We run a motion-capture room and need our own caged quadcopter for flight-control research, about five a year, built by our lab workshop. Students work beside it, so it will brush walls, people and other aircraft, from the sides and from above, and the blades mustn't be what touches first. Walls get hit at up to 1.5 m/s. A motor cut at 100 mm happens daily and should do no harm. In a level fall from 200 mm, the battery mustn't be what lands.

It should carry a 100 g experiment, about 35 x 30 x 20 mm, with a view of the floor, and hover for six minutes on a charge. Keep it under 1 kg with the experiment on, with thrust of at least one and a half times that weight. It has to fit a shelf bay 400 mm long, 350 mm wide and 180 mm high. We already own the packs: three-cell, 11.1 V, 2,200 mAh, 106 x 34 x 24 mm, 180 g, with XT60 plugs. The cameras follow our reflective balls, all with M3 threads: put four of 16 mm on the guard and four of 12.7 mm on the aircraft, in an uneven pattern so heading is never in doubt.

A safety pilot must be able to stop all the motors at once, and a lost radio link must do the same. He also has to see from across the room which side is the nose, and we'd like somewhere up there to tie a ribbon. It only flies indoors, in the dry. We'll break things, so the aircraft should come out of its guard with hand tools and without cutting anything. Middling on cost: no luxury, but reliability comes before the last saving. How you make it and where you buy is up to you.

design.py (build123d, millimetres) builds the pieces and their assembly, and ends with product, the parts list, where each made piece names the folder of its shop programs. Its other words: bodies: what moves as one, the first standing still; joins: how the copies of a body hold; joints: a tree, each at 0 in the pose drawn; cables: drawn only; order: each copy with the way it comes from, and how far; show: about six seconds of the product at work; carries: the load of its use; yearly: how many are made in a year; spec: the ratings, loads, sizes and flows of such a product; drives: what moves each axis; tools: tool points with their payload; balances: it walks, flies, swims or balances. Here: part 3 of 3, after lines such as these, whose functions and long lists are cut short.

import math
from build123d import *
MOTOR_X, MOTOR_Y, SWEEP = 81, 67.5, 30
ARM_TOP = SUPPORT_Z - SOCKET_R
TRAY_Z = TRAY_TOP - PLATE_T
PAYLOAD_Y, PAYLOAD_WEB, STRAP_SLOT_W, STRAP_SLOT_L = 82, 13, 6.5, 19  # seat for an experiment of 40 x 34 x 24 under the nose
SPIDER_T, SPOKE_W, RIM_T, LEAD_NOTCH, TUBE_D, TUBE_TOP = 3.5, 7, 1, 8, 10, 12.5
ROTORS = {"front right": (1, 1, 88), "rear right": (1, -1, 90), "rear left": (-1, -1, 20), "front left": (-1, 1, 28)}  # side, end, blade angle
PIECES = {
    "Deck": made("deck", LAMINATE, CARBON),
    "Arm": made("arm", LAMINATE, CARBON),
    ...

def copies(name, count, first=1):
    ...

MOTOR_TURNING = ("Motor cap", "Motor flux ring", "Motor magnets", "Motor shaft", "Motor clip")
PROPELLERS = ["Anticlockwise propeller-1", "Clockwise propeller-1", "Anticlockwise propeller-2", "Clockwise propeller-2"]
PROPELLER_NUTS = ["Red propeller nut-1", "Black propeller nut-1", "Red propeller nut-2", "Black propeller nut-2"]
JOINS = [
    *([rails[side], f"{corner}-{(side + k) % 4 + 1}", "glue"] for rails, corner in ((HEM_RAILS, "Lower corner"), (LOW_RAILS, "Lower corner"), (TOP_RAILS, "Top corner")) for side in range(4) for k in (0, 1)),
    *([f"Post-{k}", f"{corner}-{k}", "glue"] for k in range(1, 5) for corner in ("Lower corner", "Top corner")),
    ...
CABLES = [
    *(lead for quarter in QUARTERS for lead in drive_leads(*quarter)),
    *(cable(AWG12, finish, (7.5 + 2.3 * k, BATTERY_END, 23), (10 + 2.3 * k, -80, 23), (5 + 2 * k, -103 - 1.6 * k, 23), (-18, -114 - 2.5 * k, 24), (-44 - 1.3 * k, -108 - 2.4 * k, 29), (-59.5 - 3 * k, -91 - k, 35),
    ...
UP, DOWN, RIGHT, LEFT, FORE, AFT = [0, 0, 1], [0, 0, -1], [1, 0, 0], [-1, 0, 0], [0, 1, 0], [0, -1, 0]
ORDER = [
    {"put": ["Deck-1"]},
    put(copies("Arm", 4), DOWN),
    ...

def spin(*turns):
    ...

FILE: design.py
product = {
    "name": "Caged research quadcopter",
    "yearly": 5,
    "pieces": PIECES,
    "bodies": {"frame": ["Deck-1"], **{f"{name} rotor": [*(f"{part}-{k + 1}" for part in MOTOR_TURNING), PROPELLERS[k], PROPELLER_NUTS[k]] for k, name in enumerate(ROTORS)}},
    "joins": JOINS,
    "joints": [{"name": name, "type": "hinge", "on": "frame", "moves": f"{name} rotor", "at": [side * MOTOR_X, end * MOTOR_Y, ARM_TOP + TUBE_TOP / 2], "axis": UP} for name, (side, end, _) in ROTORS.items()],
    # 4.2 mN m an ampere: 12 A at full throttle, 20 A for a burst; in hover each drive takes about 4 A from the pack; 20,000 rpm under load. Each open motor is cooled by the wash of its own propeller.
    "drives": [{"joint": name, "by": [f"Motor stator-{k}", f"Motor magnets-{k}"], "rated": 0.05, "peak": 0.08, "speed": 120000} for k, name in enumerate(ROTORS, 1)],
    "tools": [{"on": "Tray-1", "at": [0, PAYLOAD_Y, TRAY_Z], "payload_kg": 0.1}],  # an experiment is strapped under the nose, and the battery slides aft to balance it
    "carries": [{"on": ["Tray-1"], "newtons": 1}],
    "balances": True,
    "cables": CABLES,
    "order": ORDER,
    "show": [
        {"light": True, "seconds": 0.5},
        {"move": spin(1, 1, 1, 1), "seconds": 1},
        {"move": spin(5, 5, 5, 5), "seconds": 1.5, "steady": True},
        {"move": spin(7, 7, 9, 9), "seconds": 1, "steady": True},
        {"move": spin(9, 11, 13, 11), "seconds": 1, "steady": True},
        {"move": spin(13, 13, 17, 13), "seconds": 1, "steady": True},
    ],
    "spec": {"grams": 750, "volts": 11.1, "watts": 533, "run_hours": 0.1,
             "loads": [{"on": "Current sensor-1", "newtons": 40, "way": AFT}, *({"on": base, "newtons": 4.3, "way": UP} for base in copies("Motor base", 4))]},
}
